We cut and strip hook-up wire for control cabinets by hand at several benches and also sell tools to other panel builders. We want an automatic wire cutting and stripping machine for the bench, to use ourselves and to sell.

1. Volume: 400 machines a year.
2. Wire: single-core stranded copper, PVC insulated, from 0.1 to 10 mm², at most 6.5 mm across, taken from a coil. Pieces must come out without the coil's curl.
3. Pieces: 60 mm to 10 m long. The shortest must still have 10 mm stripped at each end. On longer pieces we need up to 20 mm on the leading end and 50 mm on the trailing end.
4. Length within 1 mm up to 200 mm, and within 0.5% beyond.
5. Output: 2,000 pieces an hour in 1 mm² wire, 100 mm long.
6. Supply: one ordinary 230 V, 10 A socket. The benches have no compressed air.
7. Space: at most 700 mm wide, 520 mm deep and 400 mm high, with everything fitted.
8. Mass: at most 40 kg, so that two people can lift it.
9. An operator changes wire size from the front within ten minutes. Daily care takes no more than a minute.
10. Safety: fingers can't reach moving tools in normal use (ISO 13857), and opening the machine cuts power to the drives. Electrical equipment to IEC 60204-1.
11. Cost: works cost of 1,900 euros at most, with as little money in tooling as possible.

The maker is a medium-sized machine builder with its own machining, sheet-metal, welding, assembly and electrical shops. Foundries, moulders, stamping firms, gear cutters, heat treaters, platers, plastics fabricators and board assemblers are within reach.

# The design

**What 10 mm² asks for**

The thickest wire sets the forces. I take 200 N/mm² to shear copper and 300 N for the insulation: 200 × 10 + 300 = 2,300 N on each blade. For pulling off a slug I allow 80 N. The thinnest wire sets the precision, because the blades must stop just short of a fine core.

The shortest piece sets the spacing. After the cut, something must still grip 60 mm of wire while its tail is stripped. The trailing strip of 50 mm needs free space before the blades.

**Order along the wire**

Wire runs left to right through a straightener, inlet rollers, a guide tube, the blades and outlet rollers. The inlet rollers push the tip past the blades, which bite, and the rollers pull back. After feeding and cutting, the outlet rollers back the piece up, the blades bite again, and the rollers pull the tail out of its slug.

One motor for both roller pairs would be cheaper, but the outlet must reverse while the inlet stands still, so each pair has its own. The outlet nip is 29 mm behind the blades. With 10 mm stripped at each end, a 60 mm piece leaves 60 − 29 − 20 = 11 mm of insulation beyond the nip.

A fixed guide tube fails at the trailing end: its tip must sit close to the blades, here 6 mm, and would block a tail being backed up by 50 mm. The tube therefore swings up 8° about a pivot near its mouth, and the tail passes underneath.

**Closing two blades on one centre**

With one fixed V-blade, its root must lie 4.6 mm below the axis to let 6.5 mm wire through. The moving blade would then push thin wire down before cutting it. I move both blades, on two racks either side of one pinion. They meet on the axis, and their forces on the pinion cancel.

The pinion has 12 teeth of module 1.25, so its pitch radius is 7.5 mm. The cut needs 2 × 2,300 × 0.0075 = 34.5 N m there. A NEMA 34 stepper at 5 A gives 6.4 N m holding, and I count on 80% of that at cutting speed. Direct drive is out. A belt of 30:48 and gears of 17:76 and 30:50, through an idler, give 11.9:1. At 80% efficiency each blade gets 3.24 kN, 41% more than needed, and 4.05 kN at a stall. One full motor step moves a blade 0.02 mm.

The rated force is about 180 N per millimetre of tooth width, so racks, pinion and the cutter's gears are case-hardened 16MnCr5. The wheel sits on a 12 mm shaft that carries 61 N m at a stall. Two keys share this at about 170 MPa each; one would see double.

The blades are ground high-speed steel, 1.5 mm thick, with a 90° V. Each travels 12.5 mm from open, which takes its root 1 mm past the axis.

**Gripping wire from 1 to 6.5 mm**

All four rollers are driven, 35 mm across, knurled and hardened. One belt turns the lower roller and a pivot shaft. A pair of 32-tooth gears passes the drive to the upper roller, whose lever swings about that shaft, so the gears stay in mesh at every gap. A pair delivers 1.8 N m at full speed, or 103 N at the wire.

Three hand controls set each lever. A wheel on an M6 rod sets the gap, a stepped knob sets spring pressure, and an eccentric lifts the roller 7.5 mm clear for threading.

The lower roller is fixed in height, so thick wire would ride high: at 6.5 mm its centre would be 2.35 mm above the blades' axis. A second set of 32 mm rollers brings that down to 0.85 mm.

**Lifting the tube**

Five stainless tubes with bores from 1.7 to 7.2 mm cover the range. With no air available, a 24 V solenoid pulls 25 N on a 32 mm fork. Less its 10 N return spring, that leaves 15 × 32 = 480 N mm. I allow 300 to bend the thickest wire.

**One plate, one folded case**

Everything that must line up mounts on one 10 mm plate of 6061, milled and bored. Drives sit behind it, and tools that the operator changes sit in front. Electronics lie on a tray underneath. Beside the mechanism, the tray would add at least 285 mm and make the machine about 900 mm wide.

A moulded or cast case would need large tools for 400 a year. I use DC01 sheet, laser-cut, folded and welded, with a single wall forming both sides and the front. Shafts are turned, levers and blocks milled, and guard and drawer are laser-cut acrylic, cemented. The cutter's white cover is folded and welded too, from 1.5 mm sheet, because a rounded hood in ABS would need a mould.

**Keeping fingers out**

A clear guard closes over rollers and blades, with a scrap drawer below. Both have reed switches in series with the stop button and a contactor's coil, and the contactor breaks the motors' supply. Pieces leave through a slot of 22 × 8 mm, 36 mm from the outlet nip.

**Bought parts**

Three steppers with drivers, two power supplies, contactor, solenoid, fan, display, buttons, switches, belts, pulleys, bearings and fasteners are catalogue items. Steppers need no encoders. A home sensor facing the idler shows lost cutter steps at each return.

**Assembly**

1. Weld and coat the case, then slide in the wired tray from behind.
2. On the plate, fit the guide tube, then the feed units.
3. Build the cutter drive in its closed, greased gear case and fit it to the plate's back. Add the cutter head from the front.
4. Pass the drives through the case's front window until the plate seats on the case, and screw it down.
5. Fit desk, rear panel, guard, drawer and straightener, then calibrate.

**Check against the brief**

- Volume: laser, brake, mill and lathe suit 400 a year.
- Wire: force is met on calculation, with 3.24 kN against 2.3. Seven straightening rollers at 35 mm pitch take out the curl; the result is to be tested. Sparing a 0.1 mm² core isn't shown: the rack teeth have 0.12 mm of play, so the blades' error has to be worked out.
- Pieces: met on geometry. The 20 mm leading strip ends 9 mm short of the outlet nip. The trailing strip reaches about 55 mm in the thickest wire, where the raised tube limits it, and more in thin wire. Wire of 6.5 mm leaves the rollers with its top 0.1 mm above the exit slot's upper edge, so the slot's funnel has to guide it down.
- Length accuracy: to be tested. A full step feeds 0.27 mm, so the drivers must divide it. Nothing measures slip. An 80 N pull under an estimated roller force of 140 N needs friction of 0.29, which rests on the knurl.
- Output: to be tested. Three full blade strokes out and back take 3 × 25 / 60 = 1.25 s of the 1.8 s available. Thin wire needs only part of each stroke. The solenoid is rated for 25% duty, so its temperature at full rate needs checking, as does its hot pull: lifting takes 300 / 32 + 10 = 19.4 of the 25 N.
- Supply: met, at 450 W and at most 4 A of the socket's 10, without air.
- Space: met with the guard shut, within 700 × 520 × 400 mm, at 621 × 460 × 356 mm over eyelet, handle, guard and stop button. The mains plug isn't counted and has 60 mm of depth left. Open, the guard reaches about 110 mm further forward, making 570 mm, so the buyer must say whether the 520 holds then too.
- Mass: met, at about 32 kg of the 40 allowed.
- Change-over and care: to be tested. Wire over 3.3 mm also needs the roller change, which costs time. The slideway needs oil each shift, and its oil hole lies under the white cover. Taking out its two screws first would put the one-minute limit at risk, so the cover has an 8 mm opening right above the oil hole and stays on.
- Safety: met at the exit, missed at the interlock and the straightener. ISO 13857 asks for 20 mm behind such a slot. In a plain 12 mm cheek the nip would be 31 mm away, but the upper roller's moving rim would come within about 16 mm of the slot's edge. Around the slot, below the legend plate, the cheek therefore has a boss that stands 5 mm outward, which gives √(36² + 12.6²) − 17.5 = 20.6 mm with the rollers closed; whether 60 mm pieces still clear it has to be tried, as only 24 mm is outside when they leave the nip; if they stay, the exit needs an ejector. The slot mustn't exceed 8 mm, or the standard asks for 80. The interlock is a single channel and leaves the solenoid's 24 V on, which is still to be assessed. Guard and drawer each need a second switch, with a safety relay that drops two contactors in series and the solenoid's supply; this costs money and room on the tray. Devices already fill 78.6 mm of the 90 mm rail, and a second contactor takes 45 mm, so the circuit and a new layout of the tray have to be worked out. The straightener's running rollers lie outside the guard and need a cover. IEC 60204-1 isn't shown yet: circuit, earthing and insulation have to be checked against it.
- Cost: not costed; the parts must be priced against the 1,900 euros before release. Folded sheet, open-loop steppers and catalogue parts serve it. A mould for the cover would work against it, so the cover is folded and welded from steel sheet.

The pinion shaft's fatigue life at its key seats also needs a test.

The model that follows still lacks the second interlock channel and the straightener's cover. I won't release it without them.

design.py (build123d, millimetres) builds the pieces and their assembly, and ends with product, the parts list, where each made piece names the folder of its shop programs. Its other words: bodies: what moves as one, the first standing still; joins: how the copies of a body hold; joints: a tree, each at 0 in the pose drawn; stops: copies that meet at the end of a range; loops: pins that close a linkage; couples: gears, screws, belts and cables; followers: pushed along until they touch; springs: their two ends; cables: drawn only; order: each copy with the way it comes from, and how far; show: about six seconds of the product at work; beside: lies by the product; yearly: how many are made in a year; spec: the ratings, loads, sizes and flows of such a product; drives: what moves each axis; tools: tool points with their payload; harnesses: wires and cables with their ends, holds and runs, cut to length. Part 1 of 6:

FILE: design.py
"""Benchtop wire cutting and stripping machine for 0.1 to 10 mm2.

The wire runs toward +x, through a straightener, the inlet rollers, a guide tube that swings up,
two V-blades and the outlet rollers. The mechanism plate's face is y = 0, the bench z = 0.
A pair of numbers named _X, _Y or _Z is a span; one named _AT is a place.
"""
import math

from build123d import *


def polar(radius, angle, centre=(0, 0)):
    return centre[0] + radius * math.cos(math.radians(angle)), centre[1] + radius * math.sin(math.radians(angle))


def belt_path(pitch, wheels):
    """Anticlockwise round pulleys given as (place, teeth): for each its place, pitch radius, first angle, wrap, and the run that leaves it."""
    circles, runs = [(at, teeth * pitch / math.tau) for at, teeth in wheels], []
    for (at, radius), (to, other) in zip(circles, circles[1:] + circles[:1]):
        slant = math.acos((radius - other) / math.dist(at, to))
        runs.append((math.degrees(math.atan2(to[1] - at[1], to[0] - at[0]) - slant), math.dist(at, to) * math.sin(slant)))
    return [(*circle, start, (end - start) % 360, run) for circle, (start, _), (end, run) in zip(circles, runs[-1:] + runs, runs)]


def belt_drive(pitch, length, driven, level, teeth):
    """Pitch, length and pulleys of a taut belt. The motor's pulley is the second; it slides along x at that level."""
    x = length / 2
    for _ in range(30):
        wheels = [driven[0], ((x, level), teeth), *driven[1:]]
        x += (length - sum(radius * math.radians(wrap) + run for _, radius, _, wrap, run in belt_path(pitch, wheels))) / 2
    return pitch, length, wheels


# ---- Fits and standards
SIDES = (-1, 1)  # inlet, outlet
RUN = 0.05  # off a shaft or slide that runs
SLIP = 0.02  # off a seat that a hub is pushed onto
PRESS, BEARING_FIT = 0.02, 0.01  # off the seat of a bush or dowel, and of a ball bearing (M7)
JOURNAL_FIT = 0.005  # on a shaft, under a ball bearing (k5)
BOND = 0.1  # play for glue or solder
EDGE = 0.5  # chamfer on turned edges and at the mouth of a seat
ROOT_R, RELIEF_R = 1, 0.5  # in the corners of hardened pieces: at a hub, and where another piece seats
POCKET_R, PLATE_R = 2, 8  # the corners of milled pockets, and of the plates inside
POINT = 0.3  # of a drill, in diameters
PITCH = {3: 0.5, 4: 0.7, 5: 0.8, 6: 1, 8: 1.25}  # ISO 261 coarse
CLEAR = {3: 3.4, 4: 4.5, 5: 5.5, 6: 6.6}  # ISO 273
CAP_HEAD = {3: 5.5, 4: 7, 5: 8.5, 6: 10}  # ISO 4762
CAP_KEY = {3: 2.5, 4: 3, 5: 4, 6: 5}
COUNTERBORE = {3: (6, 3.5), 4: (8, 4.5), 5: (10, 5)}  # diameter, depth
PAN_HEAD = {3: (5.6, 2.4), 4: (8, 3.1)}  # ISO 7045
SUNK_HEAD = 2.24  # ISO 10642, in diameters
NUT = {3: (5.5, 2.4), 4: (7, 3.2), 5: (8, 4.7), 6: (10, 5.2), 8: (13, 4)}  # ISO 4032; M8 ISO 4035
SQUARE_NUT = (10, 5)  # M6, DIN 557
CLINCH = {3: (4.2, 6.3, 1.5), 4: (5.4, 7.9, 2), 5: (6.4, 8.7, 2), 6: (8.7, 11, 4)}  # hole, body, height
CLINCH_SHANK = 0.9
STANDOFF_D, STANDOFF_L = 4.2, 8
STUD_D, STUD_THREAD, STUD_FLANGE = 4, (2, 16), (5.5, 1)  # ISO 13918 PT
WASHER = {3: (3.2, 7, 0.5), 5: (5.3, 10, 1), 6: (6.4, 12, 1.6)}  # ISO 7089: bore, outside, thickness
LARGE_WASHER, THICK_WASHER, LOCK_WASHER = (4.3, 12, 1), (4.3, 12, 1.6), (4.1, 7.6, 0.9)  # M4: ISO 7093, DIN 7349, DIN 127
BEARING = {608: (8, 22, 7, 12.5), 624: (4, 13, 5, 6.9), 6001: (12, 28, 8, 17.1), 6002: (15, 32, 9, 20.4),  # ISO 15: bore, outside, width, inner ring
           6301: (12, 37, 12, 20), 6900: (10, 22, 6, 13.8), 6901: (12, 24, 6, 15.8)}
BEARING |= {f"F{number}": BEARING[number] for number in (6001, 6900, 6901)}
BEARING_FLANGE, BEARING_FLANGE_T = {"F6001": 30.5, "F6900": 25, "F6901": 26.5}, 1.5  # where two seats are bored in one pass
BEARING_SHOULDER, RACEWAY = 2, 0.8  # radial: the step behind an outer ring, and the balls' track in an inner ring
WAVE = {608: (21.6, 17.8, 0.3, 1.2), 6001: (27.6, 23, 0.3, 1.4), 6002: (31.6, 26.4, 0.4, 1.6)}  # behind an outer ring that slides: outside, bore, sheet, working height
NIPPLE_THREAD, NIPPLE_HEXAGON, NIPPLE_WAY, NIPPLE_MOUTH, NIPPLE_BALL = (6, 5.5), (7, 3), 2.5, (2, 0.5), 0.9  # DIN 71412 A
NIPPLE_HEAD = ((0, 0), (3, 0), (2.45, 1.4), (2.45, 2.8), (3.25, 3.8), (3.25, 4.9), (1.6, 7.5), (0, 7.5))
CIRCLIP_GROOVE, CIRCLIP_T, CIRCLIP_SLOT = {12: 11.5}, 1, 1.1  # DIN 471
KEY_DEPTH = {3: (1.8, 1.4), 4: (2.5, 1.8), 5: (3, 2.3), 6: (3.5, 2.8)}  # DIN 6885: in the shaft, in the hub
KEY_EDGE, KEY_ROOT = 0.25, 0.2  # a key's chamfer, the radius in its seat
BUSH_BORE, BUSH_D, BUSH_SHORT, BUSH_LONG = 8, 12, 10, 16  # ISO 2795
MODULE, PRESSURE_ANGLE, BACKLASH = 1, 20, 0.06
HTD = {  # pitch: belt width, back, pitch line to land, half a tooth; pulley groove depth, mouth, floor, face, flange, hub
    3: dict(width=15, back=0.8, land=0.38, tooth=((0.35, 1.15), (0.65, 0.94), (0.88, 0.55), (1, 0)), depth=1.28, mouth=2, floor=1.84, face=16.5, flange=1.2, hub=7.5),
    5: dict(width=15, back=1.17, land=0.57, tooth=((0.58, 1.94), (1.07, 1.61), (1.44, 0.97), (1.6, 0)), depth=2.16, mouth=3.25, floor=3.05, face=17, flange=1.5, hub=8),
}

# ---- Case
SHEET, FLOOR_T = 1.5, 2.5
CASE_W, CASE_Y, CASE_Z, CASE_R = 468, (10, 388.5), (50, 350), 20
FLANGE, FLOOR_FLANGE, FLANGE_GAP, REAR_R = 15, 18, 0.5, 2  # round the rear opening
DESK_Z, DESK_ANGLE = 288, 19
CREASE_Y = CASE_Y[0] + (CASE_Z[1] - DESK_Z) / math.tan(math.radians(DESK_ANGLE))
WINDOW_W, WINDOW_Z, WINDOW_R = 376, (84, 252), 6  # behind the mechanism plate
DOUBLER_W, DOUBLER_Z, DOUBLER_T, DOUBLER_R = 420, (58, 282), 3, 3
CAM_ROOM_X, CAM_ROOM_Z = (52, 128), 260  # in the window's frame, for the swing of each cam and lever
REED_ROOM = (18, 6.5)  # under the window, for the drawer's switch: width, and depth below its axis
BELT_ROOM_X, BELT_ROOM_Z = (19, 44), 259  # over the window, for the cutter's belt on its way in
VENT_L, VENT_W, VENT_ANGLE, VENT_PITCH, VENT_COUNT, VENT_ROW, VENT_ROWS, VENT_AT = 13, 2, 45, 10, 28, 16, 3, (205, 91)
FOOT_D, FOOT_SOLE, FOOT_STUD = 45, 39, 8
FOOT_AT = [(side * 195, y) for side in SIDES for y in (50, 350)]
HANDLE_AT, HANDLE_L, HANDLE_H, HANDLE_RIM, HANDLE_CROWN, HANDLE_RIB = (178.5, 205), 105, 44, 2.5, 5.5, 8
HANDLE_CUT, HANDLE_R, HANDLE_DEEP, HANDLE_MOUTH_Y, HANDLE_WALL = (95, 38), 1, 20, (-17, 5), 1.8
REAR_SCREW_AT = [(side * x, z) for side in SIDES for x, z in ((224.5, 90), (224.5, 200), (224.5, 310), (100, 340.5), (100, 62.5))]
FAN_AT, FAN_S, FAN_T, FAN_PITCH, FAN_BORE, FAN_HUB, FAN_BLADES = (22, 230), 80, 25, 71.5, 76.4, 35, 7
GRILLE_R, GRILLE_W, FAN_MOUNT_AT = (15, 22, 29, 36), 4.5, (-80, 175)
INLET_AT, INLET_CUT, INLET_PITCH, INLET_T = (140, 235), (27.5, 32), 40, 3  # IEC 60320 C14
INLET_PINS, INLET_BODY, INLET_TAB = {"L": (-7, 3), "N": (7, 3), "PE": (0, 7)}, 24, 8
EARTH_FLOOR_AT, EARTH_REAR_AT, RING_T = (95, 45), (140, 180), 0.8

# ---- Control desk: x across, y up the slope from the front edge
RULE_L, RULE_END, RULE_W, RULE_T, RULE_Y, TICK_L, TICK_W, TICK_DEEP = 400, 1, 14, 0.5, 13, (2.5, 4, 5.5), 0.2, 0.3
PANEL_W, PANEL_H, PANEL_Y, PANEL_R, PANEL_GAP = 393, 135, 96, 1, 1.2
FRAME_OUT, FRAME_IN, FRAME_R = (414, 156), (372, 106), 3
# from here on from the panel's middle
PANEL_SCREW_AT = [(x, side * 62) for side in SIDES for x in (-178, 0, 178)]
FOIL_T, FOIL_HOLE, PANEL_SCREW_RISE = 0.3, 7, 0.7
DISPLAY_AT, DISPLAY_FRAME, DISPLAY_R, DISPLAY_GAP, DISPLAY_GLASS = (-112, 6.5), (117, 70), 3, 0.3, (102, 58)
DISPLAY_BOARD, DISPLAY_HOLES, DISPLAY_SOCKET_X, DISPLAY_SOCKET_H = (136, 78), (129, 64), 56, 7
BOARD_T, BOARD_R, BOARD_HOLE = 1.6, 2, 3.2
KEY_S, KEY_R, KEY_PITCH, KEY_FIRST, KEY_RISE, KEY_TAPER, KEY_HOLE = 15, 2, 20.5, (-21.5, -5.5), 0.8, 30, 13
KEY_ROWS, KEY_COLUMNS, KEY_BLANKS = range(3), range(7), ((2, 4), (2, 6))
KEY_AT = [(KEY_FIRST[0] + KEY_PITCH * column, KEY_FIRST[1] + KEY_PITCH * row) for row in KEY_ROWS for column in KEY_COLUMNS if (row, column) not in KEY_BLANKS]
RUN_KEY, RUN_KEYS, RUN_KEY_FIRST, RUN_KEY_PITCH, RUN_KEY_Y, LAMP_Y, LAMP_D = (17, 14), 4, -22.5, 40.5, -32.5, -21.5, 4
RUN_KEY_X = [RUN_KEY_FIRST + RUN_KEY_PITCH * k for k in range(RUN_KEYS)]
KEY_BOARD_AT, KEY_BOARD, KEY_BOARD_HOLES = (40, 1), (160, 98), (152, 90)
KEY_HEADER_AT, EARTH_PANEL_AT = (KEY_BOARD_AT[0], KEY_FIRST[1] + 1.5 * KEY_PITCH), (176, 0)
BUTTON_D, BUTTON_HOLE, BUTTON_THREAD, BUTTON_TRAVEL = 22, 22.3, 13, 4  # IEC 60947-5-1
CONTACT_DEEP, CONTACT_PITCH = 47, (10, 16)
STOP_AT, STOP_DISC, STOP_DISC_T, STOP_COLLAR, STOP_SKIRT, STOP_HEAD, STOP_Z = (153.5, 30.5), 60, 1, 28, 31, 37, (8, 16, 24)
POWER_AT, POWER_D, POWER_CAP, POWER_Z = (148, -30), 29, 23, (6.5, 13.5)

# ---- Mechanism plate: x from the middle, z from the wire
WIRE_Y, WIRE_Z = -30, 138
PLATE_W, PLATE_T, PLATE_Z = 400, 10, (-70, 130)
EARTH_PLATE_AT = (106, -40)  # M4 in its back, on a spot masked from anodising
PLATE_BLIND = 7  # depth of the pin and the threads in its back
PLATE_SCREW_AT = [(x, z) for z in (-62.5, 122.5) for x in (-164, 0, 164)]
SPARE_AT = [(side * x, 126) for side in SIDES for x in (134, 146)] + [(176, 11.5)]  # M4, for attachments

# ---- Feed units: x outward from the nip, z from the wire
NIP_X, NIP_Z, NIP_GAP = 81, -0.5, 0.8
FEED_TORQUE, FEED_PEAK = 1.8, 2.7  # N m at a pair of rollers: at full speed, and creeping
ROLLER_D, ROLLER_W, ROLLER_RECESS, ROLLER_RECESS_DEEP = 35, 32, 13.5, 8
SMALL_ROLLER_D = 32  # a second set, which keeps wire over 3.3 across on the blades' line
ROLLER_Y = (WIRE_Y - ROLLER_W / 2, WIRE_Y + ROLLER_W / 2)
SHAFT_D, SHAFT_NECK, SHAFT_WAY, SHAFT_COLLAR, SHAFT_FLAT, FLAT_L, HUB_NOSE = 10, 12, 14, 15, 0.5, 6, 13.5
SEAT_L, ROLLER_KEY, ROLLER_KEY_L, ROLLER_THREAD = ROLLER_W - ROLLER_RECESS_DEEP - 0.5, 3, 16, (4, 10)
FEED_TEETH, GEAR_FACE, GEAR_HUB, GEAR_L, GEAR_SCREW = 32, (1, 9), 20, 19, 14
LOWER_AT, UPPER_AT = ((0, NIP_Z + side * (ROLLER_D + NIP_GAP) / 2) for side in SIDES)
LEVER_L = FEED_TEETH * MODULE
PIVOT_AT = (-LEVER_L, UPPER_AT[1])
LEVER_Y, LEVER_R, LEVER_ARM_Y, LEVER_SWING = (12, 42), 14.5, 34.5, (-1.4, 12.1)  # the span is over the bearings
LEVER_HUB_Y = (LEVER_Y[0] + BEARING_FLANGE_T, LEVER_Y[1] - BEARING_FLANGE_T)
LEVER_ARM_X, LEVER_HEAD_X, LEVER_HEAD_Z, LEVER_PIN_AT = (9, 21), (30, 45), (56, 94), (38, 88)  # from the pivot
LEVER_KNEE_Z, LEVER_BLEND, LEVER_THREAD = 60, 3.5, (4, 10)
POST_AT, POST_D, POST_THREAD = [(-2.5, 58), (95, 60), (95, -28)], 10, (5, 12)
MOTOR_PLATE_Y, POST_SEAT, POST_END = (82, 92), 2, 3  # the posts' seats line up the bearings of both plates
POST_L = MOTOR_PLATE_Y[0] - PLATE_T + 2 * POST_SEAT
MOTOR_PLATE_OUTLINE = [(-48, 4), (-12, -37), (105, -37), (105, 68), (-10, 68), (-20, 37), (-48, 32)]
TAIL_D, TAIL_SHOULDER, SHAFT_END_Y, FEED_BELT_Y = 8, 2, 123.5, 106  # the belt runs behind the motor plate
FEED_PITCH, FEED_BELT, FEED_MOTOR_Z, TENSION, SPIGOT_PLAY = 3, 306, 12, 6, 0.1
CARRIER_S, CARRIER_T, CARRIER_TABS, CARRIER_SCREWS, CARRIER_R = 64, 5, (40, 86), (20, 73), 4.5  # a motor's carrier slides on the plate's back
MOTOR_WAY = 59  # the motor passes through its plate
# teeth, flange, hub, bore, set screw and its length, key
MOTOR_PULLEY, ROLLER_PULLEY = (18, 22, 20, 8, 4, 6, 0), (36, 38, 26, TAIL_D, 5, 10, 0)
FEED_DRIVE = belt_drive(FEED_PITCH, FEED_BELT, [(at, ROLLER_PULLEY[0]) for at in (LOWER_AT, PIVOT_AT)], FEED_MOTOR_Z, MOTOR_PULLEY[0])
FEED_MOTOR_AT = FEED_DRIVE[2][1][0]
NEMA = {  # square, length, corner, hole pitch, hole, flange, room for heads, spigot and its height, shaft and its length, flat or key
    23: dict(square=56.4, length=76, corner=4, pitch=47.14, hole=5, flange=5, room=9.6, spigot=38.1, rise=1.6, shaft=8, out=30, cut=25),
    34: dict(square=86, length=96, corner=6, pitch=69.6, hole=6.5, flange=9, room=14, spigot=73, rise=2, shaft=14, out=37, cut=25),
}
LEGEND_T, LEGEND_TOP, LEGEND_R, LEGEND_SLOT_R = 0.5, 118, 2.5, 0.5
LEGEND_LIFT_HOLE, LEGEND_INDEX_HOLE = 15, 24.6  # under the knobs
DIAL_R, DIAL_TICK, GAP_TICK, GAP_TICK_PITCH, GAP_TICKS = 18, 2.5, 2, (22, 6), 7
LEGEND_STEPS = [((-9.5, 108.5), 64.5), ((12, 87.5), 52.5), ((31.5, 67.5), 32.5)]  # span, lower edge
WHEEL_AT, WHEEL_Y, WHEEL_D, WHEEL_W, WHEEL_HUB, WHEEL_ROOM = (49.5, 67.5), 19, 50, 7, 14, 8
WHEEL_SLOT, WHEEL_SLOT_R, WHEEL_POCKET = (10, 38), 1.5, 8
GAP_BLOCK, GAP_SCREW_PITCH, ROD_PLAY = (10, 17, 24), 16, 0.1
ROD_D, ROD_L, ROD_TRAVEL, ROD_PIN, ROD_PIN_L, ROD_KEYWAY = 6, 83, (-1.2, 7.8), 2.5, 6, 1.2
ROD_TIP, ROD_NOSE = PIVOT_AT[0] + LEVER_ARM_X[1], 2.5
ROD_THREAD = (WHEEL_AT[0] - WHEEL_ROOM - ROD_TIP, ROD_L)
GAP_BLOCK_X = [WHEEL_AT[0] + side * (WHEEL_ROOM + GAP_BLOCK[0]) / 2 for side in SIDES]
LIFT_AT, KNOB_D, LIFT_DISC = (21.5, 95), 29, 6
KNOB_BOSS, KNOB_STAND = 14, 1  # each knob seats on the mechanism plate, clear of the legend plate
LIFT_BLADE_L, LIFT_BLADE_W, LIFT_BLADE_H, LIFT_BLEND, LIFT_ROUND = 35, 5, 9, 3, 1.5
CAM_D, CAM_THROW, CAM_Y, CAM_HUB, CAM_SCREW_ANGLE, WAVE_GAP = 30, 8.5, (12, 24), 12.5, 55, 0.6
CAM_TURN, CAM_POSE, CAM_PIN_R, CAM_GROOVE = 200, {-1: 15, 1: 0}, 12, 3.5  # the stop lies past dead centre
PRESSURE_AT, PRESSURE_L, PRESSURE_NECK = (87.5, 89), 20, (26, 6)
PRESSURE_PULL, INDEX_R, INDEX_DEEP, INDEX_ANGLES, PIN_D, PIN_L = 3.5, 10.5, 2.8, range(0, 181, 30), 3, 10
INDEX_HOLE, INDEX_HOLE_DEEP, INDEX_SEAT = PIN_D + 0.2, 4, 8
BALL_BUSH, PRESSURE_STEM, PRESSURE_BOSS = (8, 15, 24), 7.99, 17  # the stem (g6) slides and turns on balls
CRANK_D, CRANK_Y, CRANK_R = 26, (BALL_BUSH[2] + PRESSURE_PULL, 36), 8
SPRING_POST = (5, 12, 4, 8, 9, 4)  # shoulder and its length, thread and its length, head and its height
ROLLER_SPRING, KNOB_SPRING = (10, 1.4, 36, 69), (18, 1, 4, 33)  # outside, wire, coils, free length
SPRING_Y = (CRANK_Y[1] + LEVER_ARM_Y + SPRING_POST[1]) / 2
SPRING_REACH = (SPRING_POST[0] + ROLLER_SPRING[1]) / 2  # from a post's axis to the middle of the eye's wire
SPRING_ENDS = ((PIVOT_AT[0] + LEVER_PIN_AT[0], PIVOT_AT[1] + LEVER_PIN_AT[1]), polar(CRANK_R, 90, PRESSURE_AT))

# ---- Cutter head: from the point where the blades meet
SHEAR_X, STROKE, OVERTRAVEL, PINION_Z = 52, 12.5, 1, 68
BLADE_TRAVEL = (-OVERTRAVEL, STROKE + OVERTRAVEL)
BLADE_W, BLADE_T, BLADE_V, BLADE_L, BLADE_BEVEL, BLADE_OPEN = 16, 1.5, 7, 25, 30, 11.5  # lengths from the root of the V
BLADE_SCREW, BLADE_SCREW_PITCH, BLADE_LAND, BLADE_CORNER = 20.5, 8, 0.05, 1.2
BLADE_LEAD, BLADE_LEAD_ANGLE = 0.2, 8  # on the tips' shearing face, so that they ride past each other
PINION_MODULE, PINION_TEETH, PINION_SHIFT, PINION_X, PINION_SHAFT = 1.25, 12, 0.4, (-14, 4.5), 12
PINION_R = PINION_MODULE * PINION_TEETH / 2
RACK_Y = PINION_R + PINION_MODULE * PINION_SHIFT
BLOCK_X, BLOCK_Y, BLOCK_Z = (-47, 8), (-28, -WIRE_Y), (36, 96)
BOSS_D, BOSS_X = 47, -57  # it brings a bearing up to the wheel
WAY_X, WAY_W, WAY_TOP, WAY_R, WEB_X, SLIDE_R, RACK_CORNER = -13.5, 34, 91.5, 3.5, 5, 1.5, 2.5
LOWER_BACK_X, LOWER_W, LOWER_Z, LOWER_STEP_Z, LOWER_WINDOW, LOWER_WINDOW_Z, LOWER_WINDOW_R = 10, 22, -40, 22, 11, (-22, 8), 3
LOWER_BLEND, RIB_Z, CHANNEL_Z, CHANNEL_R, CHANNEL_ROOT, SLIDE_EDGE = 5.5, (14, 28, 40.5), -23.5, 3.5, 0.7, 1
CHUTE_TOP, CHUTE_X, CHUTE_ANGLE = -6, (0.5, 4), 60  # the slugs' way down, behind the lower blade
SLIDE_TOP = WAY_TOP - 2 * OVERTRAVEL  # neither slide ever meets the block
FRONT_RACK_Z, REAR_RACK_Z, REAR_RACK_NECK, UPPER_Z, UPPER_KNEE_Z = (41.5, SLIDE_TOP - STROKE), 52, 58, 20, 46
SLIDE_PIN, SLIDE_PIN_AT, SLIDE_PIN_SEAT, SLIDE_SLOT = (6, 16), (1, 44.5), 13.2, 6.5  # the slides stop on each other, by a pin in a slot
FRONT_RACK_GAPS, REAR_RACK_GAPS = range(-4, 2), range(-1, 5)  # pitches from the pinion's axis
TENON_Y, TENON_Z, TENON_H, TENON_ROOM, TENON_RELIEF = -10.5, (53, 63), 2.8, 1.5, (4.5, 1)  # the front rack's, in a notch of the lower slide
RACK_TAIL, RACK_SCREW_AT, RACK_THREAD, RACK_ROOT = (-9.5, 47, 50), (-12.75, 45.5), (3, 7), 0.38  # its screw sits below the teeth
KEEPER_T, KEEPER_W, KEEPER_THREAD = 2.8, 54, (3, 6)  # ground from sheet of 3
KEEPER_SCREW_AT = [(side * 22, z) for side in SIDES for z in (42, 62, 90)]
BLOCK_SCREW_AT, BLOCK_PIN_AT = [(x, z) for x in (-40, -19.5) for z in (43, 90)], [(-40, PINION_Z), (-12, PINION_Z)]
BLOCK_SCREW_DEEP, BLOCK_RECESS, COVER_THREAD, OIL_HOLE, OIL_WELL, OIL_FELT = 6.5, 27, (4, 7.2), 3, (5.8, 3), 6
DOWEL_D, DOWEL_L, DOWEL_SEAT = 5, 16, 9  # they set the head and its drive on the plate
COVER_X, COVER_Z, COVER_OIL_HOLE = (-93, -48, 14), (37, 99.5), 8  # its floor, under the wheel, ends at the middle x
COVER_SCREW_AT = [(-12, 51), (-12, 83)]

# ---- Cutter drive: x from the machine's middle, places (back, up) from the idler's axis
WHEEL_TEETH, IDLER_TEETH, COUNTER_TEETH, SPUR_TEETH, INPUT_TEETH = 50, 66, 30, 76, 17
TRAIN_X, WHEEL_HUB_D, WHEEL_HUB_L, WHEEL_NOSE, WHEEL_SCREW = (-21.5, -6.5), 25, 30, 17, 24
WHEEL_FACE = [SHEAR_X + BOSS_X - x for x in TRAIN_X[::-1]]  # from its nose
WHEEL_KEY, WHEEL_KEY_L, WHEEL_KEY_ANGLES, PINION_END = 4, 28, (0, 180), BOSS_X - WHEEL_HUB_L - 2.7
IDLER_Y = WIRE_Y + MODULE * (WHEEL_TEETH + IDLER_TEETH) / 2
IDLER_PIN, IDLER_WINDOW, SHIM, SHIM_T = (12, 40), (17, 60), (12.05, 18), (1, 2)
DRIVE_X, DRIVE_OUTER, DRIVE_JOINT, DRIVE_BACK, DRIVE_Z = (-24, 10), (-37, 21), -4, 113, (-49, 43)  # the gear case: its room, its outside, and where lid meets case
LID_SKIN, LID_RIB, LID_ROOM, GEAR_ROOM, INPUT_ROOM, ROOM_BLEND = -28, (-25, 29), 27, 1, 17, 8  # the lid is thick only along its bearings
COUNTER_ANGLE, COUNTER_SHOULDER = -4, 18
SPUR_X, SPUR_BORE, SPUR_NOSE, SPUR_KEY, SPUR_KEY_L = (-3, 9), 20, 27, 6, 12  # the large gear on the countershaft
INPUT_ANGLE, INPUT_SHOULDER, INPUT_SEAT, INPUT_END, INPUT_KEY_L = 17, 14, 12, 50, 22
COUNTER_AT = polar(MODULE * (IDLER_TEETH + COUNTER_TEETH) / 2, COUNTER_ANGLE)
INPUT_AT = polar(MODULE * (SPUR_TEETH + INPUT_TEETH) / 2, INPUT_ANGLE, COUNTER_AT)
CUTTER_PITCH, CUTTER_BELT, CUTTER_BELT_X = 5, 350, 31.5
CUTTER_PULLEY, INPUT_PULLEY = (30, 54, 34, 14, 5, 6, 5), (48, 32, 32, INPUT_SEAT, 5, 6, 4)  # the large one has no rims, so that the belt slides off it
CUTTER_DRIVE = belt_drive(CUTTER_PITCH, CUTTER_BELT, [(INPUT_AT, INPUT_PULLEY[0])], sum(DRIVE_Z) / 2, CUTTER_PULLEY[0])
CUTTER_MOTOR_AT, CUTTER_MOTOR_X, SPIGOT_DEEP, PULLEY_WAY, NUT_CHANNEL = CUTTER_DRIVE[2][1][0], 12, 3.5, 56, (21, 10.3)
CUTTER_RATIO, CUTTER_EFFICIENCY = INPUT_PULLEY[0] / CUTTER_PULLEY[0] * SPUR_TEETH / INPUT_TEETH * WHEEL_TEETH / COUNTER_TEETH, 0.8
CUTTER_HOLDING, CUTTER_RATED_AMPS, CUTTER_AMPS = 7, 5.5, 5  # the motor's N m at its rated current; the driver's rms current
PULL_OUT = 0.8  # of the holding torque, at 180 rpm, where thick wire is cut
STALL_FORCE = round(1000 * CUTTER_HOLDING * CUTTER_AMPS / CUTTER_RATED_AMPS * CUTTER_RATIO * CUTTER_EFFICIENCY / (2 * PINION_R))  # on each blade
CUTTING_FORCE = round(PULL_OUT * STALL_FORCE)
DRIVE_FRONT, DRIVE_THREAD = PLATE_T - IDLER_Y, (5, 13)
# in the front edges, as (x, up)
GEAR_CASE_SCREW_AT, GEAR_LID_SCREW_AT = ([(x, side * 18) for side in SIDES] for x in (0, -30.5))
TOP_SCREW_AT, DRIVE_PIN_AT = (0, 31), [(3, -26), (3, 9)]
JOINT_SCREW_AT, JOINT_PIN_AT, JOINT_THREAD = [(17, -42), (24, 36), (104, -42), (104, 36)], [(2, -42), (90, 36)], (5, 12)
NIPPLE_AT = [(36, 18), (76, 21)]  # one over each mesh
HOME_R, HOME_ANGLE, HOME_D, HOME_PITCH, HOME_THREAD, HOME_L, HOME_GAP, HOME_HOLE = 23, 40, 8, 1, 27, 30, 0.8, 10

# ---- Guide tube: from the holder's screw
HOLDER_AT, TUBE_X = (-40, -21), (-8, 86)
TUBES, FITTED_TUBE = {2.5: (1.7, 11), 3.5: (2.7, 11), 5: (4.2, 11), 6: (5.2, 11), 8: (7.2, 14)}, 3.5  # outside: bore, sleeve
SLEEVE_X, SLEEVE_RIM, SLEEVE_NOSE = (-20, 11), 1.5, 9
HOLDER_W, HOLDER_Y, HOLDER_Z, HOLDER_SLOT, HOLDER_SLOT_Z, HOLDER_STEP = 15, (-24, -10), (-18, 30.5), 8, (-15, 8), (1.5, 10)
STEM_D, STEM_L, STEM_COLLAR, STEM_START = 6, 15, 8, 4.7
STEM_SHOULDER = HOLDER_Y[0] + HOLDER_STEP[0] - WIRE_Y - STEM_START
TONGUE_H, TONGUE_L, TONGUE_R, TONGUE_THREAD = 11, 5, 2.5, (4, 8)
TUBE_HEIGHT = (TONGUE_H / 2 - HOLDER_SLOT_Z[1], -TONGUE_H / 2 - HOLDER_SLOT_Z[0])
SPARES_AT, SPARE_PITCH = (265, 260), 40  # tubes and rollers for other wires lie on the bench
# from here on from the pivot, which lies at the sleeve's mouth, so that the wire bends only once
TUBE_PIVOT_AT, TUBE_SWING, TUBE_ARM_W, TUBE_ARM_Y = (-62, -6.5), 8, 16, (HOLDER_Y[1], -0.5)
TONGUE_AT = (HOLDER_AT[0] - TUBE_PIVOT_AT[0], HOLDER_AT[1] - TUBE_PIVOT_AT[1])
FORK_L, FORK_W, FORK_T, FORK_HUB, FORK_BLEND = 32, 8, 3, 16, 1.5
SOLENOID_Y, SOLENOID, SOLENOID_AXIS, SOLENOID_EYE, SOLENOID_HOLES = 27, (60, 32, 28), 15.5, 43, 20
SOLENOID_T, PLUNGER_D, PLUNGER_X, PLUNGER_CLIP, PLUNGER_TAIL = 2, 12, (-10, 47.5), 37, -41
SOLENOID_PULL, SOLENOID_RETURN = 25, 10  # N, with the plunger out
SOLENOID_STROKE = 2 * FORK_L * math.tan(math.radians(TUBE_SWING / 2))
SOLENOID_AT = (SOLENOID_STROKE / 2 + SOLENOID_EYE, SOLENOID_AXIS - FORK_L)
BUFFER_BORE, BUFFER_D, BUFFER_L, BUFFER_PIN, BUFFER_PIN_SEAT = 5.5, 14, 15, (6, 30), 6.5  # stretched over its pin, it stops the returning plunger
BUFFER_X = SOLENOID_AT[0] - SOLENOID_STROKE - PLUNGER_X[1] - BUFFER_D / 2
FORK_ANGLE = -90 - TUBE_SWING / 2
FORK_Y = (TUBE_ARM_Y[1] + BUSH_LONG + 0.1, SOLENOID_Y + FORK_T / 2)
TUBE_SCREW_Y = (sum(TUBE_ARM_Y) / 2, (sum(FORK_Y) - FORK_T) / 2)
TUBE_SCREW_ANGLES = (0, 90)  # two set screws in each hub, from the inlet side upward
BRACKET_T, BRACKET_W, BRACKET_H, BRACKET_L, BRACKET_SCREW_Z = 1.5, 36, 20, 30, 14

# ---- Straightener: from the middle of its two screws
ARM_AT, ARM_X, ARM_H, ARM_T, ARM_SCREW_PITCH = (-178, -8.5), (-188.5, 14), 16, 10, 16
ROW_X, ROW_PITCH, ROW_RISE = -107, 35, 17
LOWER_ROW = [ROW_X + ROW_PITCH * (k - 1.5) for k in range(4)]
UPPER_ROW = [ROW_X + ROW_PITCH * (k - 1) for k in range(3)]
BAR_L, BAR_H, BAR_TRAVEL = 141, 14, (-1.6, 8)
THUMB_X = [ROW_X + side * 64.5 for side in SIDES]
THUMB_D, THUMB_L, THUMB_NECK, THUMB_HEAD = 5, 30, (11.5, 11), (15, 12)
THUMB_THREAD, THUMB_PLAY = (-THUMB_L, 2 - BAR_H), 0.1
BAR_SPRING, BAR_POCKET = (7, 0.7, 8, 22), (7.5, 9)
SHEAVE_D, SHEAVE_ROOT, SHEAVE_Y, SHEAVE_RECESS, SHEAVE_SPACER = 22, 16, (-24, -11), 10.5, 5
GROOVE_R, GROOVE_EDGE, THICKEST_WIRE = 4, 0.8, 7
ARM_STAND = sum(SHEAVE_Y) / 2 - WIRE_Y  # two sleeves behind the arm put the grooves on the wire's line
SHEAVE_SEAT = SHEAVE_Y[1] + ARM_T + SHEAVE_SPACER + BEARING[624][2]
EYE_BLOCK, EYE_CORNER, EYE_SCREW_AT, EYE_THREAD = (11, 29, 26), 5, (-6, 4.5), (3, 9.5)
EYE_AT = (sum(SHEAVE_Y) / 2, (SHEAVE_ROOT + THICKEST_WIRE) / 2)  # every wire that lies on the lower row runs straight through the eyelet
EYELET_FLANGE, EYELET_SHANK, EYELET_BORE, EYELET_SEAT = (19, 3), (12, 8), 8, 8.5

# ---- Guard and drawer: z from the wire
CHEEK_X, CHEEK_T, CHEEK_L, CHEEK_Z, CHEEK_BEVEL = 106, 12, 66, (-79, 51), (9.5, 13)
CHEEK_SCREW_Z = (-59, 21)
CHEEK_RELIEF = (6, 38)  # the screws' holes are wider at the back
HINGE_Y, HINGE_Z, CATCH_Z, HINGE_D, HINGE_L, HINGE_HOLE = -57.5, -52, 28, 4, 16, 4.2
CATCH_D, CATCH_L, CATCH_BALL, CATCH_STROKE, CATCH_SEAT, CATCH_BACK = 5, 12, 3, 0.9, 2.2, 0.15
EXIT_Y, EXIT_H, EXIT_R = (-56, -10), 28, 5
EXIT_DEEP, EXIT_FUNNEL, EXIT_SLOT, EXIT_BOSS = 3, 7, (22, 8), 5  # it narrows to a slot that keeps fingers out (ISO 13857), through a boss on the outer face
ENTRY_D, ENTRY_L, ENTRY_BORE, ENTRY_NOSE, ENTRY_LOCK = 16, 17, 9, (2.5, 4), 8
PANE, WING_T, WING_STRIP, WING_R, GUARD_PLAY = 3, 5, (15, 10), 3, 0.3
GUARD_Y, GUARD_Z = -67, (-64, CHEEK_Z[1])
GUARD_X = CHEEK_X - CHEEK_T / 2 - GUARD_PLAY
LID_X = {-1: (-GUARD_X, SHEAR_X + COVER_X[0] - 0.5), 1: (SHEAR_X + COVER_X[2] + 0.5, GUARD_X)}
REED_X, REED_Z, REED_D, REED_L, MAGNET_S = -90, (45, -62), 6, 25, 6  # for the guard and the drawer
DRAWER_Z, RUNNER_W, RUNNER_T, RUNNER_PLAY = (-108.5, -67.5), 5.5, 4, 0.5
GUARD_OPEN = round(2 * math.degrees(math.atan2(HINGE_Z - DRAWER_Z[1], HINGE_Y - GUARD_Y)), 1)  # it then lies on the drawer

# ---- Electrics: x from the middle, y from the plate's face
TRAY_W, TRAY_FOOT, TRAY_Y, TRAY_H = 406, 14.5, (95, 380), 13
TRAY_SCREW_AT = [(side * 211, y) for side in SIDES for y in (135, 320)]
MOTOR_SUPPLY_AT, MOTOR_SUPPLY = (-90, 158), ((215, 115, 30), (150, 50), 4, 4, 9)  # size, holes, thread, its depth, terminals
LOGIC_SUPPLY_AT, LOGIC_SUPPLY = (152, 152), ((99, 82, 30), (74, 62), 3, 2, 5)
BARRIER_PITCH, BARRIER_L, BARRIER_Z, SUPPLY_RIM = 9.5, 17, 17, 27
CONTROLLER_AT, CONTROLLER, CONTROLLER_HOLES, RIBBON_HEADER_AT = (-120, 315), (140, 100), (130, 90), (-30, 15)
DRIVER_AT, DRIVER, DRIVER_HOLES, DRIVER_EAR = [(x, 300) for x in (-22, 22, 66)], (34, 118, 75.5), 110, 3  # inlet, cutter, outlet
DRIVER_SOCKETS = {"supply": (-41, 5.08, 2), "motor": (-20, 5.08, 4), "signals": (28, 3.81, 6)}  # y, pitch, ways
DRIVER_SOCKET_X, DRIVER_SOCKET_Z, DRIVER_MOUNT_AT, DRIVER_TOP_MOUNT_AT = -6, DRIVER[2] + 2, (-35, 60), (-4.5, 3)
RAIL_AT, RAIL_L, RAIL_W, RAIL_BACK, RAIL_H, RAIL_T, RAIL_SLOT_PITCH = (150, 307), 90, 35, 27, 7.5, 1, 25  # IEC 60715 TH35-7.5
CONTACTOR, POLE_PITCH, POLE_Z, COIL_Z = (45, 58, 73), 10, 28, 10  # these three: along the rail, across it, above it
EARTH_TERMINAL, EARTH_ENTRY_Z = (5.2, 47.7, 42), 22
END_CLAMP = (6, 45, 28)
MOUNT_S, MOUNT_H, CLIP, RIBBON, RIBBON_LIFT = 19, 4.6, (16, 27, 5), (21, 1), 3
BRIDGE_W = 8  # between two holes in the tray, for a tie; each bridge has a place and the wires' angle
BRIDGES = {"load 1": ((100, 250), -90), "load 2": ((95, 160), -90), "48 V": ((70, 195), 90), "dc 1": ((40, 229), 180), "dc 2": ((-5, 229), 180),
           "dc 3": ((-50, 229), 180), "coil 1": ((-25, 368), 0), "coil 2": ((70, 368), 0), "coil 3": ((170, 368), 0),
           "plus 1": ((130, 242), 0), "plus 2": ((190, 275), 90), "inlet 1": ((-180, 232), 0), "inlet 2": ((-100, 232), 0)}
RIBBON_NETS = [f"{name}{k + 1}" for name, count in (("ROW", 4), ("COL", 7), ("LAMP", 4)) for k in range(count)] + ["+3V3"]
SOCKETS = {  # the controller's, with their nets from pin 1 on
    "J1": ("24V_IN", "GND"), "J2": RIBBON_NETS, "J3": ("+5V", "TX", "RX", "GND"),
    **{f"J{3 + k}": ("+5V", f"STEP{k}", "+5V", f"DIR{k}", "+5V", "ENABLE") for k in (1, 2, 3)},
    "J7": ("+24V", "HOME", "GND", "+24V", "HOOD"), "J8": ("+24V", "SOLENOID", "HOOD", "GUARD"), "J9": ("GUARD", "CHAIN", "+24V", "STOP", "+24V", "GND"),
    "J10": ("CHAIN", "COIL", "+24V", "MIRROR"), "J11": ("+24V", "GND"),
}

# ---- Places. Each has its own z pointing the way that it is named for; the level ones have their y up.


def facing(x_dir, z_dir):
    def place(x, y, z, spin=0):
        return Location(Plane((x, y, z), x_dir, z_dir)) * Rot(0, 0, spin)
    return place


front, back = facing((1, 0, 0), (0, -1, 0)), facing((-1, 0, 0), (0, 1, 0))
left, right = facing((0, -1, 0), (-1, 0, 0)), facing((0, 1, 0), (1, 0, 0))
up, down = facing((1, 0, 0), (0, 0, 1)), facing((1, 0, 0), (0, 0, -1))
OUTWARD = {-1: left, 1: right}

DESK = Location((0, CASE_Y[0], DESK_Z), (DESK_ANGLE, 0, 0))
PANEL = DESK * Pos(0, PANEL_Y, 0)
PLATE = Pos(0, 0, WIRE_Z)
HEAD = Pos(SHEAR_X, WIRE_Y, 0)  # this and the next four lie on the plate
DRIVE = Pos(0, IDLER_Y, PINION_Z)
TUBE = Pos(TUBE_PIVOT_AT[0], 0, TUBE_PIVOT_AT[1])
HOLDER = Pos(HOLDER_AT[0], 0, HOLDER_AT[1])
ARM = Pos(ARM_AT[0], -ARM_STAND, ARM_AT[1])
TRAY = Pos(0, 0, CASE_Z[0] + FLOOR_T + TRAY_H)
WALL_X, ROOF_Z = CASE_W / 2 - SHEET, CASE_Z[1] - SHEET
# Tie mounts and ribbon clips, each with its x along the wires
WALL_MOUNTS = {"mains 1": left(WALL_X, 298, 150, 90), "mains 2": left(WALL_X, 250, 245), "mains 3": left(WALL_X, 150, 245),
               "wall 1": right(-WALL_X, 265, 290, -90), "wall 2": right(-WALL_X, 300, 160, -90),
               "sensors 1": right(-WALL_X, 105, 172), "sensors 2": right(-WALL_X, 220, 172), "solenoid 1": right(-WALL_X, 105, 126), "solenoid 2": right(-WALL_X, 220, 126),
               "inlet motor": right(-WALL_X, 130, 149), "outlet motor 1": left(WALL_X, 115, 135), "outlet motor 2": left(WALL_X, 190, 160)}
FLOOR_MOUNTS = {f"floor {k + 1}": up(x, 70, CASE_Z[0] + FLOOR_T, 180) for k, x in enumerate((-50, -140))}
ROOF_MOUNTS = {f"roof {k + 1}": down(x, 203, ROOF_Z, 180) for k, x in enumerate((100, -20, -130))}
RIBBON_FOLD_AT = (KEY_HEADER_AT[0], CONTROLLER_AT[1] + RIBBON_HEADER_AT[1])
RIBBON_CLIPS = {"clip 1": down(RIBBON_FOLD_AT[0], 275, ROOF_Z, -90), "clip 2": down(-85, RIBBON_FOLD_AT[1], ROOF_Z, 180)}


def feed(side, way, at, y, angle=0):
    """A place on the plate in a feed unit, facing front or back, its x turned from outward toward up."""
    turn = angle if side > 0 else 180 - angle
    return way(side * (NIP_X + at[0]), y, at[1], turn if way is front else 180 - turn)


def span(size, middle=0):
    return middle - size / 2, middle + size / 2


def mid(ends):
    return (ends[0] + ends[1]) / 2


def size(ends):
    return abs(ends[1] - ends[0])


def arc(radius, start, end, centre=(0, 0)):
    return Edge.make_three_point_arc(*[polar(radius, angle, centre) for angle in (start, mid((start, end)), end)])


def corners(width, height, centre=(0, 0)):
    return [(x, y) for x in span(width, centre[0]) for y in span(height, centre[1])]


KEY_BOARD_SCREWS, CONTROLLER_SCREWS = (corners(*holes) + [(0, y) for y in span(holes[1])] for holes in (KEY_BOARD_HOLES, CONTROLLER_HOLES))
TRAY_STANDOFF_AT = [(CONTROLLER_AT[0] + x, CONTROLLER_AT[1] + y) for x, y in CONTROLLER_SCREWS]
PANEL_STANDOFF_AT = corners(*DISPLAY_HOLES, DISPLAY_AT) + [(KEY_BOARD_AT[0] + x, KEY_BOARD_AT[1] + y) for x, y in KEY_BOARD_SCREWS]
MOTOR_SUPPLY_SCREW_AT = corners(*MOTOR_SUPPLY[1], MOTOR_SUPPLY_AT)
LOGIC_SUPPLY_SCREW_AT = corners(*LOGIC_SUPPLY[1][::-1], LOGIC_SUPPLY_AT)
DRIVER_SCREW_AT = [(x, end) for x, y in DRIVER_AT for end in span(DRIVER_HOLES, y)]
RAIL_SCREW_AT = [(RAIL_AT[0], y) for y in span(2 * RAIL_SLOT_PITCH, RAIL_AT[1])]
BRIDGE_HOLE_AT = [polar(BRIDGE_W / 2, angle + side * 90, at) for at, angle in BRIDGES.values() for side in SIDES]
FLOOR_HOLES = ((FOOT_AT, CLINCH[6][0]), (TRAY_SCREW_AT, CLEAR[4]))
DECK_HOLES = ((DRIVER_SCREW_AT + RAIL_SCREW_AT, CLINCH[4][0]), (MOTOR_SUPPLY_SCREW_AT, CLEAR[4]), (LOGIC_SUPPLY_SCREW_AT + BRIDGE_HOLE_AT, CLEAR[3]), (TRAY_STANDOFF_AT, STANDOFF_D))

# ---- Features, for use inside BuildPart
CUT = Mode.SUBTRACT
BELOW = (Align.CENTER, Align.CENTER, Align.MAX)


def block(x, y, z, mode=Mode.ADD):
    with Locations((mid(x), mid(y), mid(z))):
        Box(size(x), size(y), size(z), mode=mode)


def turned(*steps, mode=Mode.ADD):
    """Cylinders on the z axis, each as (diameter, from, to)."""
    for diameter, *ends in steps:
        with Locations((0, 0, mid(ends))):
            Cylinder(diameter / 2, size(ends), mode=mode)


def rims(part, diameter, *heights):
    """The circular edges of that diameter at those heights."""
    return [e for e in part.edges().filter_by(GeomType.CIRCLE) if abs(2 * e.radius - diameter) < 1e-3 and any(abs(e.arc_center.Z - z) < 1e-3 for z in heights)]


def drill(places, diameter, depth):
    with Locations(*places):
        Cylinder(diameter / 2, depth, align=BELOW, mode=CUT)


def step_drill(places, diameter, depth):
    """The wide part of a stepped hole, down to the drill's point."""
    with Locations(*places):
        Cylinder(diameter / 2, depth, align=BELOW, mode=CUT)
        with Locations((0, 0, -depth)):
            Cone(0, diameter / 2, POINT * diameter, align=BELOW, mode=CUT)


def tap(places, thread, depth):
    """Blind threads, the core hole three pitches deeper."""
    drill(places, thread, depth)
    drill(places, thread - PITCH[thread], depth + 3 * PITCH[thread])


def counterbore(places, thread, depth, head_depth=None):
    drill(places, CLEAR[thread], depth)
    drill(places, COUNTERBORE[thread][0], head_depth or COUNTERBORE[thread][1])


def countersink(places, thread, depth):
    with Locations(*places):
        CounterSinkHole(CLEAR[thread] / 2, SUNK_HEAD * thread / 2, depth, 90)


def bearing_bore(places, number, depth, play=-BEARING_FIT):
    """For an outer ring, with a lead-in."""
    radius = (BEARING[number][1] + play) / 2
    with Locations(*places):
        Cylinder(radius, depth, align=BELOW, mode=CUT)
        Cone(radius, radius + EDGE, EDGE, align=BELOW, mode=CUT)


def floating_seat(places, number, depth):
    """A bore in which the outer ring slides (G7), with a shoulder for its wave washer."""
    _, outside, width, _ = BEARING[number]
    bearing_bore(places, number, width + WAVE[number][3], SLIP)
    drill(places, outside - 2 * BEARING_SHOULDER, depth)


def bearing_seat(places, number, depth):
    """A bore with a shoulder for the outer ring, and the way through behind it."""
    _, outside, width, _ = BEARING[number]
    bearing_bore(places, number, width)
    drill(places, outside - 2 * BEARING_SHOULDER, depth)


def journal(number, shoulder, way):
    """The raised seat for an inner ring that lies on that side of its shoulder, as (diameter, from, to)."""
    bore, _, width, _ = BEARING[number]
    return bore + JOURNAL_FIT, *span(width, shoulder + way * width / 2)


def relief(diameter, z, way):
    """A round groove for the grinding wheel, on that side of a shoulder."""
    with Locations((0, 0, z + way * RELIEF_R)):
        Torus(diameter / 2, RELIEF_R, mode=CUT)


def pocket(places, width, height, radius, depth):
    with BuildSketch(*places) as outline:
        RectangleRounded(width, height, radius)
    extrude(outline.sketch, amount=-depth, mode=CUT)


def slot(places, length, width, depth):
    with BuildSketch(*places) as outline:
        SlotOverall(length, width)
    extrude(outline.sketch, amount=-depth, mode=CUT)


def flat(diameter, ends, angle=0):
    with Locations(Rot(0, 0, angle)):
        block((diameter / 2 - SHAFT_FLAT, diameter), span(diameter), ends, CUT)


def key_seat(diameter, key, length, z, angle=0):
    slot([Rot(0, 0, angle) * right(diameter / 2 + PRESS, 0, z, 90)], length, key, KEY_DEPTH[key][0] + PRESS)


def keyway(diameter, key):
    """Its section, from the axis toward +x."""
    with BuildSketch() as section:
        Rectangle(diameter / 2 + KEY_DEPTH[key][1], key, align=(Align.MIN, Align.CENTER))
        fillet(section.vertices().group_by(Axis.X)[-1], RELIEF_R)
    return section.sketch

def keyed_bore(diameter, key, length, angles=(0,)):
    turned((diameter, 0, length), mode=CUT)
    for angle in angles:
        extrude(Rot(0, 0, angle) * keyway(diameter, key), amount=length, mode=CUT)


def circlip_groove(diameter, z):
    turned((diameter + 1, z - CIRCLIP_SLOT, z), mode=CUT)
    turned((CIRCLIP_GROOVE[diameter], z - CIRCLIP_SLOT, z))


def folded(plane, points, thickness, width):
    """Sheet folded along a middle line, with inside radii of one thickness."""
    with BuildSketch(plane) as section:
        with BuildLine():
            FilletPolyline(*points, radius=1.5 * thickness)
        trace(line_width=thickness)
    extrude(section.sketch, amount=width / 2, both=True)


def spur_teeth(teeth, ends, shift=0, module=MODULE):
    """Involute teeth about z, one of them on +x."""
    alpha, pitch = math.radians(PRESSURE_ANGLE), module * teeth / 2
    base, tip = pitch * math.cos(alpha), pitch + module * (1 + shift)
    root = tip - 2.25 * module

    def flank(radius, hand):
        roll = math.acos(min(base / radius, 1))
        half_tooth = (math.pi / 2 + 2 * shift * math.tan(alpha) - BACKLASH / module) / teeth + math.tan(alpha) - alpha - math.tan(roll) + roll
        return polar(radius, hand * math.degrees(math.pi / teeth - half_tooth))

    start, end = max(base, root), tip + 0.05
    with BuildSketch() as gap:
        with BuildLine():
            for hand in SIDES:
                ThreePointArc(flank(start, hand), flank(mid((start, end)), hand), flank(end, hand))
                if root < base:
                    Line(flank(root, hand), flank(base, hand))
            for radius in (root, end):
                ThreePointArc(flank(radius, -1), (radius, 0), flank(radius, 1))
        make_face()
    with BuildSketch(Plane.XY.offset(ends[0])) as outline:
        Circle(tip)
        with PolarLocations(0, teeth, 180 / teeth):
            add(gap.sketch, mode=CUT)
    extrude(outline.sketch, amount=size(ends))


def rack_teeth(hand, gaps):
    """Tooth gaps across x in the front (-1) or rear (1) rack, counted in pitches from the pinion's axis."""
    slope, half = math.tan(math.radians(PRESSURE_ANGLE)), (math.pi * PINION_MODULE / 2 + BACKLASH) / 2
    floor, mouth = 1.25 * PINION_MODULE, -1.5 * PINION_MODULE
    points = [(hand * (RACK_Y + deep), way * (half - deep * slope)) for deep, way in ((mouth, -1), (floor, -1), (floor, 1), (mouth, 1))]
    with BuildSketch(Plane.YZ) as outline:
        with Locations(*[(0, PINION_Z + k * math.pi * PINION_MODULE) for k in gaps]):
            Polygon(*points[::hand], align=None)
        fillet([v for v in outline.vertices() if abs(v.X) > RACK_Y], RACK_ROOT)
    extrude(outline.sketch, amount=-WAY_X, both=True, mode=CUT)


def mesh_spin(teeth, spin, angle, mate):
    """How far a mate that lies at that angle from a gear is turned, to mesh with it."""
    return angle + 180 + (180 + (angle - spin) * teeth) / mate


def pulley_middle(pitch):
    return HTD[pitch]["hub"] + HTD[pitch]["flange"] + HTD[pitch]["face"] / 2


def belt_teeth(pitch, wheels, spin):
    """For each pulley of the path, how far along the belt it begins, from a tooth that lies in the first one's groove at that angle."""
    path = belt_path(pitch, wheels)
    along = math.radians(path[0][2] - spin) * path[0][1]
    for wheel in path:
        yield along, *wheel
        along += wheel[1] * math.radians(wheel[3]) + wheel[4]


def pulley_spins(pitch, _, wheels, spin=0):
    """How far each pulley is turned, to take the belt's teeth."""
    return [(start - math.degrees(along / radius)) % math.degrees(pitch / radius) for along, _, radius, start, *_ in belt_teeth(pitch, wheels, spin)]


COUNTER_FACE, INPUT_FACE = (span(size(face) + 1, mid(face)) for face in (TRAIN_X, SPUR_X))
SPUR_SEAT = (COUNTER_FACE[1], SPUR_X[1])
IDLER_PIN_X = span(IDLER_PIN[1] + 2, mid(TRAIN_X))  # blind holes in case and lid shut the pin in
INPUT_KEY_X = INPUT_END - 2 - INPUT_KEY_L / 2
IDLER_SPIN = mesh_spin(WHEEL_TEETH, 0, 0, IDLER_TEETH)
COUNTER_SPIN = mesh_spin(IDLER_TEETH, IDLER_SPIN, COUNTER_ANGLE, COUNTER_TEETH)
INPUT_SPIN = mesh_spin(SPUR_TEETH, COUNTER_SPIN, INPUT_ANGLE, INPUT_TEETH)
# No hub or ring passes over a press seat: where two bearings go on from one end, the second has a slip seat and retaining compound.
LOWER_JOURNAL, LEVER_JOURNAL, REAR_JOURNAL = journal(6901, PLATE_T, -1), journal("F6900", LEVER_Y[0], 1), journal(608, MOTOR_PLATE_Y[0], 1)
PINION_JOURNAL = journal("F6901", PINION_X[0], -1)
COUNTER_JOURNALS = [journal(6002, x, side) for side, x in zip(SIDES, DRIVE_X)]
INPUT_X = (DRIVE_JOINT, DRIVE_X[1])
INPUT_JOURNALS = [journal(6001, x, side) for side, x in zip(SIDES, INPUT_X)]


# ---- Case

def case_plan(inset):
    with BuildSketch() as plan:
        with Locations((0, mid(CASE_Y))):
            Rectangle(CASE_W - 2 * inset, size(CASE_Y) - 2 * inset)
        fillet(plan.vertices().group_by(Axis.Y)[0], CASE_R - inset)
        fillet(plan.vertices().group_by(Axis.Y)[-1], 2 * SHEET - inset)
    return plan.sketch


def clear_wall_flanges(thickness):
    """A rear flange and its bend stop short of the wall's two."""
    for side in SIDES:
        block((side * (CASE_W / 2 - FLANGE - FLANGE_GAP), side * CASE_W), (CASE_Y[1] - 2 * thickness, CASE_Y[1]), CASE_Z, CUT)


def rear_nut_holes():
    drill([back(x, CASE_Y[1], z) for x, z in REAR_SCREW_AT], CLINCH[3][0], FLOOR_T)


def side_openings():
    """Vents and the handle's cut-out, as (y, z)."""
    with BuildSketch() as openings:
        with Locations(VENT_AT):
            with GridLocations(VENT_PITCH, VENT_ROW, VENT_COUNT, VENT_ROWS):
                SlotOverall(VENT_L, VENT_W, rotation=VENT_ANGLE)
        with Locations(HANDLE_AT):
            RectangleRounded(*HANDLE_CUT, HANDLE_R)
    return openings.sketch


def window_outline():
    with BuildSketch() as outline:
        with Locations((0, mid(WINDOW_Z))):
            RectangleRounded(WINDOW_W, size(WINDOW_Z), WINDOW_R)
        with Locations((REED_X, WINDOW_Z[0])):
            RectangleRounded(REED_ROOM[0], 2 * (WINDOW_Z[0] - WIRE_Z - REED_Z[1] + REED_ROOM[1]), DOUBLER_R)
        with Locations((mid(BELT_ROOM_X), WINDOW_Z[1])):
            RectangleRounded(size(BELT_ROOM_X), 2 * (BELT_ROOM_Z - WINDOW_Z[1]), DOUBLER_R)
    return outline.sketch
